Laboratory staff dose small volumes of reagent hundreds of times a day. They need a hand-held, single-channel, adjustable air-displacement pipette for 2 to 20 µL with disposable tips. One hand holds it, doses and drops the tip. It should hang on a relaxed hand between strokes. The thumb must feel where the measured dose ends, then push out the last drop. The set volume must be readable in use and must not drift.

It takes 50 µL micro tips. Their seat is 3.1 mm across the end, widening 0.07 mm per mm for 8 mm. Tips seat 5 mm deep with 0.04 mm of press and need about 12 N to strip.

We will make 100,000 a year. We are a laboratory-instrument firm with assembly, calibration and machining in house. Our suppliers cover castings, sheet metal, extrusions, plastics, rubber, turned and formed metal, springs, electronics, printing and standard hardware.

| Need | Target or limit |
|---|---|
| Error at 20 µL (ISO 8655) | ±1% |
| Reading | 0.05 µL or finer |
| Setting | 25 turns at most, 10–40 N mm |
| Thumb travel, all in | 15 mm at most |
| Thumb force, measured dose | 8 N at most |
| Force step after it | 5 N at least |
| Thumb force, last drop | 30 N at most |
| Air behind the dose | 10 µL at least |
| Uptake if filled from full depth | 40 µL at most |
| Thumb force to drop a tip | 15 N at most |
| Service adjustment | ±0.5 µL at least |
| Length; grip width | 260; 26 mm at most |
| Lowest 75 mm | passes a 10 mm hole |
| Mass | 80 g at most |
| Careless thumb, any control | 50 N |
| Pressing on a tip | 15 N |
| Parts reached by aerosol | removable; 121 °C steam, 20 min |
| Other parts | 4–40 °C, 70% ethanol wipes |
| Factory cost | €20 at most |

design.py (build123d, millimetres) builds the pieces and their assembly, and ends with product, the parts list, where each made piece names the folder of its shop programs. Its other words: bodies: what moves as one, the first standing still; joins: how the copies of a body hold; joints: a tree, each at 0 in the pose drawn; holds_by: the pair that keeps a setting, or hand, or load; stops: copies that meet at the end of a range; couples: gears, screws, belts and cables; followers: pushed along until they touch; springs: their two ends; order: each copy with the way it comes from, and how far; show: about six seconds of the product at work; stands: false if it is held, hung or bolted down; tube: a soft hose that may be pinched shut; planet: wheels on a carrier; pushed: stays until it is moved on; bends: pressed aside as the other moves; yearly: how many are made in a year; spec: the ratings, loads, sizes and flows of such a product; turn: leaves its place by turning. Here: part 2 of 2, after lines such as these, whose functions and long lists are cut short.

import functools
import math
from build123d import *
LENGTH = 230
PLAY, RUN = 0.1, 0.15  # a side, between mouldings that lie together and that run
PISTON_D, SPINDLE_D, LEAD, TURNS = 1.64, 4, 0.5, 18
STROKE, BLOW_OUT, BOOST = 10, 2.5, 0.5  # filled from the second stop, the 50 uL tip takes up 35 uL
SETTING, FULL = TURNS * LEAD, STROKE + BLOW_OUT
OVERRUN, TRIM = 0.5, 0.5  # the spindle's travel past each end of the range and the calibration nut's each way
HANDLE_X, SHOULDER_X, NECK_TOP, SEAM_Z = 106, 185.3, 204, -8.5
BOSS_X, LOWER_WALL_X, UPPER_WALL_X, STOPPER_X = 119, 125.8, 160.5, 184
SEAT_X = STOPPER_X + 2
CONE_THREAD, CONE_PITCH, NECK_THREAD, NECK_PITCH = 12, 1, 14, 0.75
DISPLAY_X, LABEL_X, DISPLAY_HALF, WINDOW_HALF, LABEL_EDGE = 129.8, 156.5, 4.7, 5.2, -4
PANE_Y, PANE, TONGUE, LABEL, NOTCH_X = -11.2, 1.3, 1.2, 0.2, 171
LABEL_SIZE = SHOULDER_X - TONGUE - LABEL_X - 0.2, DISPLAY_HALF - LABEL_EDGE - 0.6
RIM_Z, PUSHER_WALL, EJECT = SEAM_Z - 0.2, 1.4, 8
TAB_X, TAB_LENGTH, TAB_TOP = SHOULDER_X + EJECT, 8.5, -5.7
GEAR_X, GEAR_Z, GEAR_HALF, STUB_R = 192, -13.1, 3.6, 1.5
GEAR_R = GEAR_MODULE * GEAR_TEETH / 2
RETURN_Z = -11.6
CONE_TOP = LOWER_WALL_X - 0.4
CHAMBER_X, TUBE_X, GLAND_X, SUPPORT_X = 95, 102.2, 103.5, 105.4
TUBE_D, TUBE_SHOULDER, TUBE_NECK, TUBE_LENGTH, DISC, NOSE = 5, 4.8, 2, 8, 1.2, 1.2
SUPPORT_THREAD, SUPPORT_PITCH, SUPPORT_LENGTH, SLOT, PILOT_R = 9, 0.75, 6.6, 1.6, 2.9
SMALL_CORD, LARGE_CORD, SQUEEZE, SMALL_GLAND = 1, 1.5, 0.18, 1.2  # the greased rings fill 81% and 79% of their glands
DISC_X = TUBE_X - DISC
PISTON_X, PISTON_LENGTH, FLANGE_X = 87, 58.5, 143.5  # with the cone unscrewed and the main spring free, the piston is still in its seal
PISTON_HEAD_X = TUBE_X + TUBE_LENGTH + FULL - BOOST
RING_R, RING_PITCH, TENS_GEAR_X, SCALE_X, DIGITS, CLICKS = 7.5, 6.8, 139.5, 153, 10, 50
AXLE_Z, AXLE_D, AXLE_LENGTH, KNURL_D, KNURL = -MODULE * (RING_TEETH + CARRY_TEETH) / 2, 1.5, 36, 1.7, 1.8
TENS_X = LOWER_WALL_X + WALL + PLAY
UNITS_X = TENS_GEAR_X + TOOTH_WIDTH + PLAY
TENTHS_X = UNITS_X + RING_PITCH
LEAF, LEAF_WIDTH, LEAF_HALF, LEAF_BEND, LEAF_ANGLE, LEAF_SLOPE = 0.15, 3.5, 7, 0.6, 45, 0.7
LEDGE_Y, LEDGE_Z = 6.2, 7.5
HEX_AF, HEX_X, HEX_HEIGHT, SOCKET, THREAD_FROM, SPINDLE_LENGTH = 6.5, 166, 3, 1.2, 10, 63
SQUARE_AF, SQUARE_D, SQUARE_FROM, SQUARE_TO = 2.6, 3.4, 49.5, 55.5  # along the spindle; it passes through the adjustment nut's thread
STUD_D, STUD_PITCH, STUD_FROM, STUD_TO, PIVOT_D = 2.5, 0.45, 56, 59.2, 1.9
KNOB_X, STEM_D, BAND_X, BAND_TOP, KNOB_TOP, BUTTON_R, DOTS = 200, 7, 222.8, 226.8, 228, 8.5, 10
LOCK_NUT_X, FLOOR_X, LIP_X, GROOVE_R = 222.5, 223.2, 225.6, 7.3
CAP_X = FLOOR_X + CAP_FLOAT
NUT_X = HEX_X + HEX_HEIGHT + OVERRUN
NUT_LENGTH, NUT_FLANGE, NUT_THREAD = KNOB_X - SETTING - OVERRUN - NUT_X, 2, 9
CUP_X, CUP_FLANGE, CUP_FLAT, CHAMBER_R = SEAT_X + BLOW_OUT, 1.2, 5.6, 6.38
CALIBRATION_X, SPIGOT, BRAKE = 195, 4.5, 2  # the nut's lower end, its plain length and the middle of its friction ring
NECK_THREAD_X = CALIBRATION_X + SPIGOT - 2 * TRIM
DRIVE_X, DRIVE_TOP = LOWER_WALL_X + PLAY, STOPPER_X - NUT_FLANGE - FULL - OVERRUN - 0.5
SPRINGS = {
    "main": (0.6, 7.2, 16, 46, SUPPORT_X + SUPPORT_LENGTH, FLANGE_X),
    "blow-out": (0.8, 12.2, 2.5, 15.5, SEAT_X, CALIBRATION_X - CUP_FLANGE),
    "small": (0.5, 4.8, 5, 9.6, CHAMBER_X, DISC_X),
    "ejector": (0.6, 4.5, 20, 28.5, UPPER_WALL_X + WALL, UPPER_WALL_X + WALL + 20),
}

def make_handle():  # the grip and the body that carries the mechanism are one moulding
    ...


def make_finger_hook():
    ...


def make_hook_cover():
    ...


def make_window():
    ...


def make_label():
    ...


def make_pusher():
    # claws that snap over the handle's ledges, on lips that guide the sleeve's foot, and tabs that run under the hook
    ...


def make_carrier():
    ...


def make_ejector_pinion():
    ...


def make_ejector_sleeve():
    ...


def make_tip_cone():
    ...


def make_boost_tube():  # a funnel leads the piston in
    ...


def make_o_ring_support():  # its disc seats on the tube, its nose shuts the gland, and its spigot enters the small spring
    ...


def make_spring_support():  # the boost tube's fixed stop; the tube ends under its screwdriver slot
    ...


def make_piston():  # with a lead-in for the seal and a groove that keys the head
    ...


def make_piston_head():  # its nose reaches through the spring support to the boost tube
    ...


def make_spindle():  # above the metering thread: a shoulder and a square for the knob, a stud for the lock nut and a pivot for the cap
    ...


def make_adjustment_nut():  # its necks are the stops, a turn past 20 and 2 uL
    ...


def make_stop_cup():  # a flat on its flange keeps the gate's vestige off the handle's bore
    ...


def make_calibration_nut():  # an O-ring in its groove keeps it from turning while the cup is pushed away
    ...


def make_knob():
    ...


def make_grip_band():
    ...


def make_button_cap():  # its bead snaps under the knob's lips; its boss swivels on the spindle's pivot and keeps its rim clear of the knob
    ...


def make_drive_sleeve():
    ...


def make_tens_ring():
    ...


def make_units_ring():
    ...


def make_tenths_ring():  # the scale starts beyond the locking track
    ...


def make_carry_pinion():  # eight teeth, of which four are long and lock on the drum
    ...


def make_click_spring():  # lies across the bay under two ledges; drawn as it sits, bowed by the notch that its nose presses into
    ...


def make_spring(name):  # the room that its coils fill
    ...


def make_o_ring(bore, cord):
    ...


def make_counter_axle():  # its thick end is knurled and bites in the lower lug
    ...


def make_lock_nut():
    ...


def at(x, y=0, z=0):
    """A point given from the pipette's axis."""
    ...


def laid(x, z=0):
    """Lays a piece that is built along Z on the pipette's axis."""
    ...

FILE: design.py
if __name__ == "__main__":
    datum, carry_pinion = Pos(*at(0)), make_carry_pinion()
    assembly = Compound(children=[
        datum * make_handle(),  # Handle-1
        datum * make_finger_hook(),  # Finger hook-1
        datum * make_hook_cover(),  # Hook cover-1
        datum * make_window(),  # Window-1
        Pos(*at(LABEL_X + PLAY + LABEL_SIZE[0] / 2, PANE_Y + PANE + LABEL, DISPLAY_HALF - PLAY - LABEL_SIZE[1] / 2)) * Rot(X=90) * make_label(),  # Label-1
        datum * make_tip_cone(),  # Tip cone-1
        datum * make_ejector_sleeve(),  # Ejector sleeve-1
        datum * make_carrier(),  # Carrier-1
        datum * make_pusher(),  # Pusher-1
        Pos(*at(GEAR_X, 0, GEAR_Z)) * Rot(Z=90) * make_ejector_pinion(),  # Ejector pinion-1
        laid(SPRINGS["ejector"][4], RETURN_Z) * make_spring("ejector"),  # Ejector spring-1
        Pos(*at(HEX_X)) * make_spindle(),  # Spindle-1
        Pos(*at(NUT_X)) * make_adjustment_nut(),  # Adjustment nut-1
        Pos(*at(KNOB_X)) * make_knob(),  # Knob-1
        Pos(*at(BAND_X)) * make_grip_band(),  # Grip band-1
        laid(LOCK_NUT_X) * make_lock_nut(),  # Lock nut-1
        Pos(*at(CAP_X)) * make_button_cap(),  # Button cap-1
        Pos(*at(CALIBRATION_X)) * make_calibration_nut(),  # Calibration nut-1
        laid(CALIBRATION_X + BRAKE) * make_o_ring(10, LARGE_CORD),  # Friction ring-1
        Pos(*at(CUP_X)) * make_stop_cup(),  # Stop cup-1
        laid(SEAT_X) * make_spring("blow-out"),  # Blow-out spring-1
        Pos(*at(DRIVE_X)) * make_drive_sleeve(),  # Drive sleeve-1
        Pos(*at(TENS_X)) * make_tens_ring(),  # Tens ring-1
        Pos(*at(UNITS_X)) * make_units_ring(),  # Units ring-1
        Pos(*at(TENTHS_X)) * make_tenths_ring(),  # Tenths ring-1
        *[Pos(*at(TENS_GEAR_X + PLAY + k * RING_PITCH, 0, AXLE_Z)) * carry_pinion for k in (1, 0)],  # Carry pinion
        Pos(*at(LOWER_WALL_X + 0.2, 0, AXLE_Z)) * make_counter_axle(),  # Counter axle-1
        Pos(*at((LABEL_X + PLAY + UPPER_WALL_X - LEAF_WIDTH) / 2, 0, LEDGE_Z - LEAF / 2)) * make_click_spring(),  # Click spring-1
        Pos(*at(PISTON_X)) * make_piston(),  # Piston-1
        Pos(*at(PISTON_HEAD_X)) * make_piston_head(),  # Piston head-1
        laid(SPRINGS["main"][4]) * make_spring("main"),  # Main spring-1
        Pos(*at(SUPPORT_X)) * make_spring_support(),  # Spring support-1
        Pos(*at(TUBE_X)) * make_boost_tube(),  # Boost tube-1
        Pos(*at(DISC_X)) * make_o_ring_support(),  # O-ring support-1
        laid(CHAMBER_X) * make_spring("small"),  # Small spring-1
        laid(TUBE_X + NOSE + SMALL_GLAND / 2) * make_o_ring(1.5, SMALL_CORD),  # Small O-ring-1
        laid((GLAND_X + SUPPORT_X) / 2) * make_o_ring(TUBE_D, LARGE_CORD),  # Large O-ring-1
    ])

PALE, TURQUOISE, BLACK, WHITE = "#d9dad2 plastic", "#1f9c98 plastic", "#161616 plastic", "#ecece6 plastic"
ACETAL, STAINLESS = "acetal (POM)", "stainless steel 304"
UP, DOWN, BACK = [1, 0, 0], [-1, 0, 0], [0, 0, -1]


def made(name, material, finish, **more):
    return {name: {"folder": name.lower().replace(" ", "_").replace("-", "_"), "material": material, "finish": finish, **more}}


def thread(male, d, pitch, x0, x1):
    return {"male": male, "d": d, "pitch": pitch, "from": [x0, 0, 0], "to": [x1, 0, 0]}


def put(name, way=None, travel=None):
    return {"put": [name], "from": way, "travel": travel} if way else {"put": [name]}


def spring(name, lower, upper, z=0):
    start, end = SPRINGS[name][4:]
    return {"copy": f"{name.capitalize()} spring-1", "from": [lower, at(start, 0, z)], "to": [upper, at(end, 0, z)]}


THREADS = {
    "Handle": [thread(False, CONE_THREAD, CONE_PITCH, BOSS_X, LOWER_WALL_X), thread(False, NECK_THREAD, NECK_PITCH, NECK_TOP, NECK_THREAD_X)],
    "Tip cone": [thread(True, CONE_THREAD, CONE_PITCH, BOSS_X, CONE_TOP), thread(False, SUPPORT_THREAD, SUPPORT_PITCH, SUPPORT_X + SUPPORT_LENGTH, SUPPORT_X)],
    "Spring support": [thread(True, SUPPORT_THREAD, SUPPORT_PITCH, 0, SUPPORT_LENGTH)],
    "Calibration nut": [thread(True, NECK_THREAD, NECK_PITCH, SPIGOT, NECK_TOP - CALIBRATION_X)],
    "Spindle": [thread(True, SPINDLE_D, LEAD, THREAD_FROM, SQUARE_FROM), thread(True, STUD_D, STUD_PITCH, STUD_FROM, STUD_TO)],
    "Adjustment nut": [thread(False, SPINDLE_D, LEAD, NUT_LENGTH, NUT_LENGTH - NUT_THREAD)],
}
SETTABLE = [-360 * OVERRUN / LEAD, 360 * (SETTING + OVERRUN) / LEAD]
THUMB_ON_BUTTON = {"joint": "plunger", "grip": "Button cap-1", "at": at(LENGTH), "hold": "Handle-1", "source": "worked"}
METERING = ["Main spring-1", ["Small O-ring-1", "Piston-1"]]

product = {
    "name": "Adjustable single-channel pipette, 2 to 20 uL",
    "yearly": 100000,
    "pieces": {
        **made("Handle", "ASA", PALE, threads=THREADS["Handle"]),
        **made("Finger hook", "ASA", TURQUOISE),
        **made("Hook cover", "ASA", PALE),
        **made("Window", "PC", "clear"),  # printed dark round the row of digits
        **made("Label", "card", "#b9bab2 card"),
        **made("Tip cone", "PVDF", BLACK, threads=THREADS["Tip cone"]),
        **made("Ejector sleeve", "PVDF", PALE),
        **made("Carrier", ACETAL, WHITE),
        **made("Pusher", "ASA", PALE),
        **made("Ejector pinion", ACETAL, WHITE),
        **made("Spindle", STAINLESS, "stainless steel", threads=THREADS["Spindle"]),
        **made("Adjustment nut", ACETAL, WHITE, threads=THREADS["Adjustment nut"]),
        **made("Knob", ACETAL, PALE),
        **made("Grip band", "TPE", TURQUOISE),
        **made("Button cap", ACETAL, PALE),
        **made("Calibration nut", ACETAL, PALE, threads=THREADS["Calibration nut"]),
        **made("Stop cup", ACETAL, WHITE),
        **made("Drive sleeve", "PA6", BLACK),
        **made("Tens ring", ACETAL, BLACK),
        **made("Units ring", ACETAL, BLACK),
        **made("Tenths ring", ACETAL, BLACK),
        **made("Carry pinion", "PA6", BLACK),
        **made("Counter axle", STAINLESS, "stainless steel"),
        **made("Click spring", "stainless spring steel 301", "stainless steel", flexible=True),
        **made("Piston", "stainless steel 316", "stainless steel"),
        **made("Piston head", "PVDF", WHITE),
        **made("Spring support", "PVDF", WHITE, threads=THREADS["Spring support"]),
        **made("Boost tube", "PVDF", WHITE),
        **made("O-ring support", "PVDF", WHITE),
        **made("Main spring", STAINLESS, "stainless steel"),
        **made("Blow-out spring", STAINLESS, "stainless steel"),
        **made("Small spring", STAINLESS, "stainless steel"),
        **made("Ejector spring", STAINLESS, "stainless steel"),
        "Lock nut": {"bought": "ISO4032 M2.5", "material": STAINLESS},
        "Small O-ring": {"bought": "ORING 1.5x1", "material": "rubber FKM"},
        "Large O-ring": {"bought": "ORING 5x1.5", "material": "rubber FKM"},
        "Friction ring": {"bought": "ORING 10x1.5", "material": "rubber FKM"},
    },
    "bodies": {
        "handle": ["Handle-1"],
        "nut": ["Adjustment nut-1"],
        "spindle": ["Spindle-1", "Knob-1", "Grip band-1", "Lock nut-1"],
        "cap": ["Button cap-1"],
        "cup": ["Stop cup-1"],
        "calibration": ["Calibration nut-1", "Friction ring-1"],
        "piston": ["Piston-1", "Piston head-1"],
        "tube": ["Boost tube-1", "O-ring support-1", "Small O-ring-1"],  # the small spring keeps the support seated on the tube
        "tenths": ["Tenths ring-1", "Drive sleeve-1"],
        "first carry": ["Carry pinion-1"],
        "units": ["Units ring-1"],
        "second carry": ["Carry pinion-2"],
        "tens": ["Tens ring-1"],
        "pusher": ["Pusher-1"],
        "sleeve": ["Ejector sleeve-1", "Carrier-1"],
        "pinion": ["Ejector pinion-1"],
    },
    "joins": [
        ["Finger hook-1", "Handle-1", "snap"], ["Hook cover-1", "Finger hook-1", "glue"], ["Label-1", "Handle-1", "glue"],
        ["Counter axle-1", "Handle-1", "press"], ["Piston head-1", "Piston-1", "overmould"],
        ["Knob-1", "Spindle-1", "press"],  # the square drives, and the lock nut holds the knob on the shoulder
        ["Lock nut-1", "Spindle-1", "glue"],  # thread-locking compound
        ["Ejector sleeve-1", "Carrier-1", "snap"], ["Pusher-1", "Handle-1", "snap"], ["Button cap-1", "Knob-1", "snap"], ["Drive sleeve-1", "Handle-1", "snap"],
        ["Drive sleeve-1", "Tenths ring-1", "press"],  # a push fit that may come out loose; the flats drive and a shoulder locates
        ["Grip band-1", "Knob-1", "snap"],  # stretched over the knob's rim into its groove
        ["Ejector pinion-1", "Carrier-1", "snap"],  # the catch serves for fitting; in use the two racks hold the pinion
    ],
    "joints": [
        # the travel at 20 uL; it is 0.5 shorter for each uL less
        {"name": "plunger", "type": "slide", "on": "handle", "moves": "nut", "at": at(STOPPER_X), "axis": DOWN, "range": [0, FULL]},
        {"name": "volume", "type": "screw", "on": "nut", "moves": "spindle", "at": at(SEAT_X), "axis": DOWN, "pitch": LEAD, "range": SETTABLE,
         "holds_by": ["Click spring-1", "Tenths ring-1"]},
        {"name": "swivel", "type": "hinge", "on": "spindle", "moves": "cap", "at": at(LIP_X), "axis": UP},
        # its working range; further in its thread bottoms, further out it comes off the thread
        {"name": "calibrate", "type": "screw", "on": "handle", "moves": "calibration", "at": at(CALIBRATION_X), "axis": DOWN, "pitch": NECK_PITCH,
         "range": [-360 * TRIM / NECK_PITCH, 360 * TRIM / NECK_PITCH], "holds_by": ["Friction ring-1", "Handle-1"]},
        {"name": "cup", "type": "slide", "on": "handle", "moves": "cup", "at": at(CUP_X), "axis": DOWN, "range": [-TRIM, BLOW_OUT]},
        {"name": "piston", "type": "slide", "on": "handle", "moves": "piston", "at": at(TUBE_X), "axis": DOWN, "range": [-OVERRUN, FULL]},
        {"name": "boost", "type": "slide", "on": "handle", "moves": "tube", "at": at(GLAND_X), "axis": DOWN, "range": [0, BOOST]},
        {"name": "tenths", "type": "hinge", "on": "handle", "moves": "tenths", "at": at(TENTHS_X), "axis": DOWN},
        {"name": "first carry", "type": "hinge", "on": "handle", "moves": "first carry", "at": at(TENTHS_X, 0, AXLE_Z), "axis": UP},
        {"name": "units", "type": "hinge", "on": "handle", "moves": "units", "at": at(UNITS_X + 3), "axis": DOWN},
        {"name": "second carry", "type": "hinge", "on": "handle", "moves": "second carry", "at": at(UNITS_X, 0, AXLE_Z), "axis": UP},
        {"name": "tens", "type": "hinge", "on": "handle", "moves": "tens", "at": at(TENS_X + 6), "axis": DOWN},
        {"name": "eject", "type": "slide", "on": "handle", "moves": "pusher", "at": at(TAB_X, 0, RIM_Z), "axis": DOWN, "range": [0, EJECT]},
        {"name": "sleeve", "type": "slide", "on": "handle", "moves": "sleeve", "at": at(HANDLE_X), "axis": DOWN, "range": [0, EJECT / 2]},
        {"name": "pinion", "type": "hinge", "on": "sleeve", "moves": "pinion", "at": at(GEAR_X, 0, GEAR_Z), "axis": [0, 1, 0]},
    ],
    "stops": [
        {"joint": "plunger", "at": 0, "between": ["Adjustment nut-1", "Handle-1"]},
        {"joint": "plunger", "at": FULL, "between": ["Knob-1", "Stop cup-1"]},
        {"joint": "cup", "at": 0, "between": ["Stop cup-1", "Calibration nut-1"]},  # this stop moves with the calibration
        {"joint": "cup", "at": BLOW_OUT, "between": ["Stop cup-1", "Handle-1"]},
        {"joint": "boost", "at": 0, "between": ["Boost tube-1", "Spring support-1"]},
        {"joint": "volume", "at": SETTABLE[0], "between": ["Spindle-1", "Adjustment nut-1"]},
        {"joint": "volume", "at": SETTABLE[1], "between": ["Knob-1", "Adjustment nut-1"]},
        {"joint": "eject", "at": 0, "between": ["Pusher-1", "Finger hook-1"]},
        {"joint": "eject", "at": EJECT, "between": ["Pusher-1", "Handle-1"]},
    ],
    "couples": [
        {"follows": "tenths", "drive": "volume", "ratio": 1, "between": ["Drive sleeve-1", "Spindle-1"]},
        {"follows": "pinion", "drive": "eject", "ratio": math.degrees(0.5 / GEAR_R), "between": ["Ejector pinion-1", "Pusher-1"]},
        {"follows": "sleeve", "drive": "pinion", "ratio": math.radians(GEAR_R), "between": ["Ejector pinion-1", "Handle-1"], "planet": True},
    ],
    "followers": [
        {"joint": "cup", "between": ["Stop cup-1", "Knob-1", "Calibration nut-1"], "toward": -1},
        {"joint": "piston", "between": ["Piston head-1", "Spindle-1"], "toward": -1},
        {"joint": "boost", "between": ["Boost tube-1", "Piston head-1"], "toward": -1},
        {"joint": "first carry", "between": ["Carry pinion-1", "Tenths ring-1"], "pushed": True},
        {"joint": "units", "between": ["Units ring-1", "Carry pinion-1"], "pushed": True},
        {"joint": "second carry", "between": ["Carry pinion-2", "Units ring-1"], "pushed": True},
        {"joint": "tens", "between": ["Tens ring-1", "Carry pinion-2"], "pushed": True},
    ],
    "bends": [["Click spring-1", "Tenths ring-1"]],
    "springs": [spring("main", "handle", "piston"), spring("blow-out", "handle", "cup"), spring("small", "handle", "tube"),
                spring("ejector", "handle", "sleeve", RETURN_Z)],
    # threaded pieces are screwed along their way in; the piston's head is moulded round it
    "order": [
        put("Handle-1"),
        {"put": ["Adjustment nut-1"], "path": [[-6.65, 0, 0], [0, 0, -25]]},
        put("Click spring-1", BACK, 25), put("Tenths ring-1", BACK, 25), put("Units ring-1", BACK, 25), put("Tens ring-1", BACK, 25),
        put("Drive sleeve-1", DOWN, 70),
        put("Spindle-1", DOWN, 125),
        put("Carry pinion-1", BACK, 10), put("Carry pinion-2", BACK, 10), put("Counter axle-1", DOWN, 60),
        {"group": "first stop", "steps": [put("Calibration nut-1"), put("Friction ring-1", DOWN, 5)]},
        put("Blow-out spring-1", UP, 45), put("Stop cup-1", UP, 45), put("@first stop", UP, 35),
        put("Label-1", [0, -1, 0], 10),
        {"put": ["Window-1"], "turn": {"at": at(DISPLAY_X, PANE_Y), "axis": BACK, "angle": 5}, "path": [[TONGUE + 0.1, 0, 0], [0, -10, 0]]},
        {"group": "drive", "steps": [put("Carrier-1"), put("Ejector pinion-1", [0, 0, 1], 10), {"put": ["Ejector spring-1"], "path": [[-16, 0, 0], [0, 0, -10]]}]},
        put("@drive", BACK, 15), put("Pusher-1", BACK, 20),
        put("Finger hook-1", UP, 45), put("Hook cover-1", UP, 15),
        {"group": "button", "steps": [put("Knob-1"), put("Grip band-1", DOWN, 30)]},
        put("@button", UP, 30), put("Lock nut-1", UP, 10), put("Button cap-1", UP, 10),
        {"group": "tube", "steps": [put("Boost tube-1"), put("Small O-ring-1", DOWN, 5), put("O-ring support-1", DOWN, 5)]},
        {"group": "piston", "steps": [put("Piston-1"), put("Piston head-1", UP, 30)]},
        {"group": "cone", "steps": [put("Tip cone-1"), put("Small spring-1", UP, 35), put("Large O-ring-1", UP, 25), put("@tube", UP, 30),
                                    put("Spring support-1", UP, 25), put("Main spring-1", UP, 25), put("@piston", UP, 65)]},
        put("@cone", DOWN, 70), put("Ejector sleeve-1", DOWN, 130),
    ],
    "show": [
        {"move": {"plunger": STROKE}, "seconds": 0.8}, {"move": {"plunger": 0}, "seconds": 0.8},
        {"move": {"plunger": FULL}, "seconds": 1}, {"move": {"plunger": 0}, "seconds": 0.7},
        {"move": {"eject": EJECT}, "seconds": 0.6}, {"move": {"eject": 0}, "seconds": 0.5},
        {"move": {"volume": 720}, "seconds": 2},
    ],
    "stands": False,
    "spec": {
        "size": [LENGTH, 23, 57.5],
        "grams": 63,
        "mates": [["Tip cone-1", "tip cone 10"]],
        "wetted": ["Tip cone-1", "Ejector sleeve-1"],  # by splashes; only the tip holds the sample
        "meets": ["water", "ethanol", "autoclave"],  # only the sleeve and the cone with its insides go in the autoclave
        "range_c": [4, 121],  # the handle stays under 40
        "work": [{"drive": "plunger", "by": "finger", "out": "piston", "travel": FULL},
                 {"drive": "eject", "by": "finger", "out": "sleeve", "travel": EJECT / 2, "newtons": 12}],
        "loads": [{"joint": "plunger", "newtons": 50}, {"joint": "eject", "newtons": 50},
                  {"on": "Tip cone-1", "newtons": 15, "way": UP, "at": at(0)}],
        "acts": [
            {"act": "volume dial", "joint": "volume", "from": 0, "to": 360, "grip": "Grip band-1", "at": at((BAND_X + BAND_TOP) / 2, 0, BUTTON_R),
             "hold": "Handle-1", "by": [["Click spring-1", "Tenths ring-1"], ["Spindle-1", "Adjustment nut-1"]], "source": "worked",
             "curve": [[360 * (k + part) / CLICKS, torque] for k in range(CLICKS) for part, torque in ((0, 18), (0.5, 9), (0.9, -1))] + [[360, 18]]},
            {"act": "tip on", "mate": "tip 10", "from": 0, "to": 5, "grip": "Handle-1", "at": at(170, 11.5), "by": ["taper"], "source": "worked",
             "curve": [[0, 0], [4.4, 0.2], [5, 10]]},
            {"act": "plunger first stop", **THUMB_ON_BUTTON, "from": 0, "to": STROKE, "by": METERING, "curve": [[0, 4.2], [STROKE, 6.6]]},
            {"act": "let the button rise to draw", **THUMB_ON_BUTTON, "from": STROKE, "to": 0, "by": METERING, "curve": [[STROKE, -5.4], [0, -3]]},
            {"act": "plunger blow-out", **THUMB_ON_BUTTON, "from": STROKE, "to": FULL,
             "by": METERING + ["Blow-out spring-1", "Small spring-1", ["Large O-ring-1", "Boost tube-1"]],
             "curve": [[STROKE, 6.6], [STROKE + 0.1, 14.2], [FULL - BOOST, 16.5], [FULL - BOOST + 0.1, 23.2], [FULL, 24.3]]},
            {"act": "tip eject", "joint": "eject", "from": 0, "to": EJECT, "grip": "Pusher-1", "at": at(202, 0, -15), "hold": "Handle-1",
             "by": ["Ejector spring-1", "the tip's taper"], "source": "worked", "curve": [[0, 4.4], [2, 4.9], [2.4, 11.3], [3.4, 5.3], [EJECT, 6.4]]},
        ],
    },
}
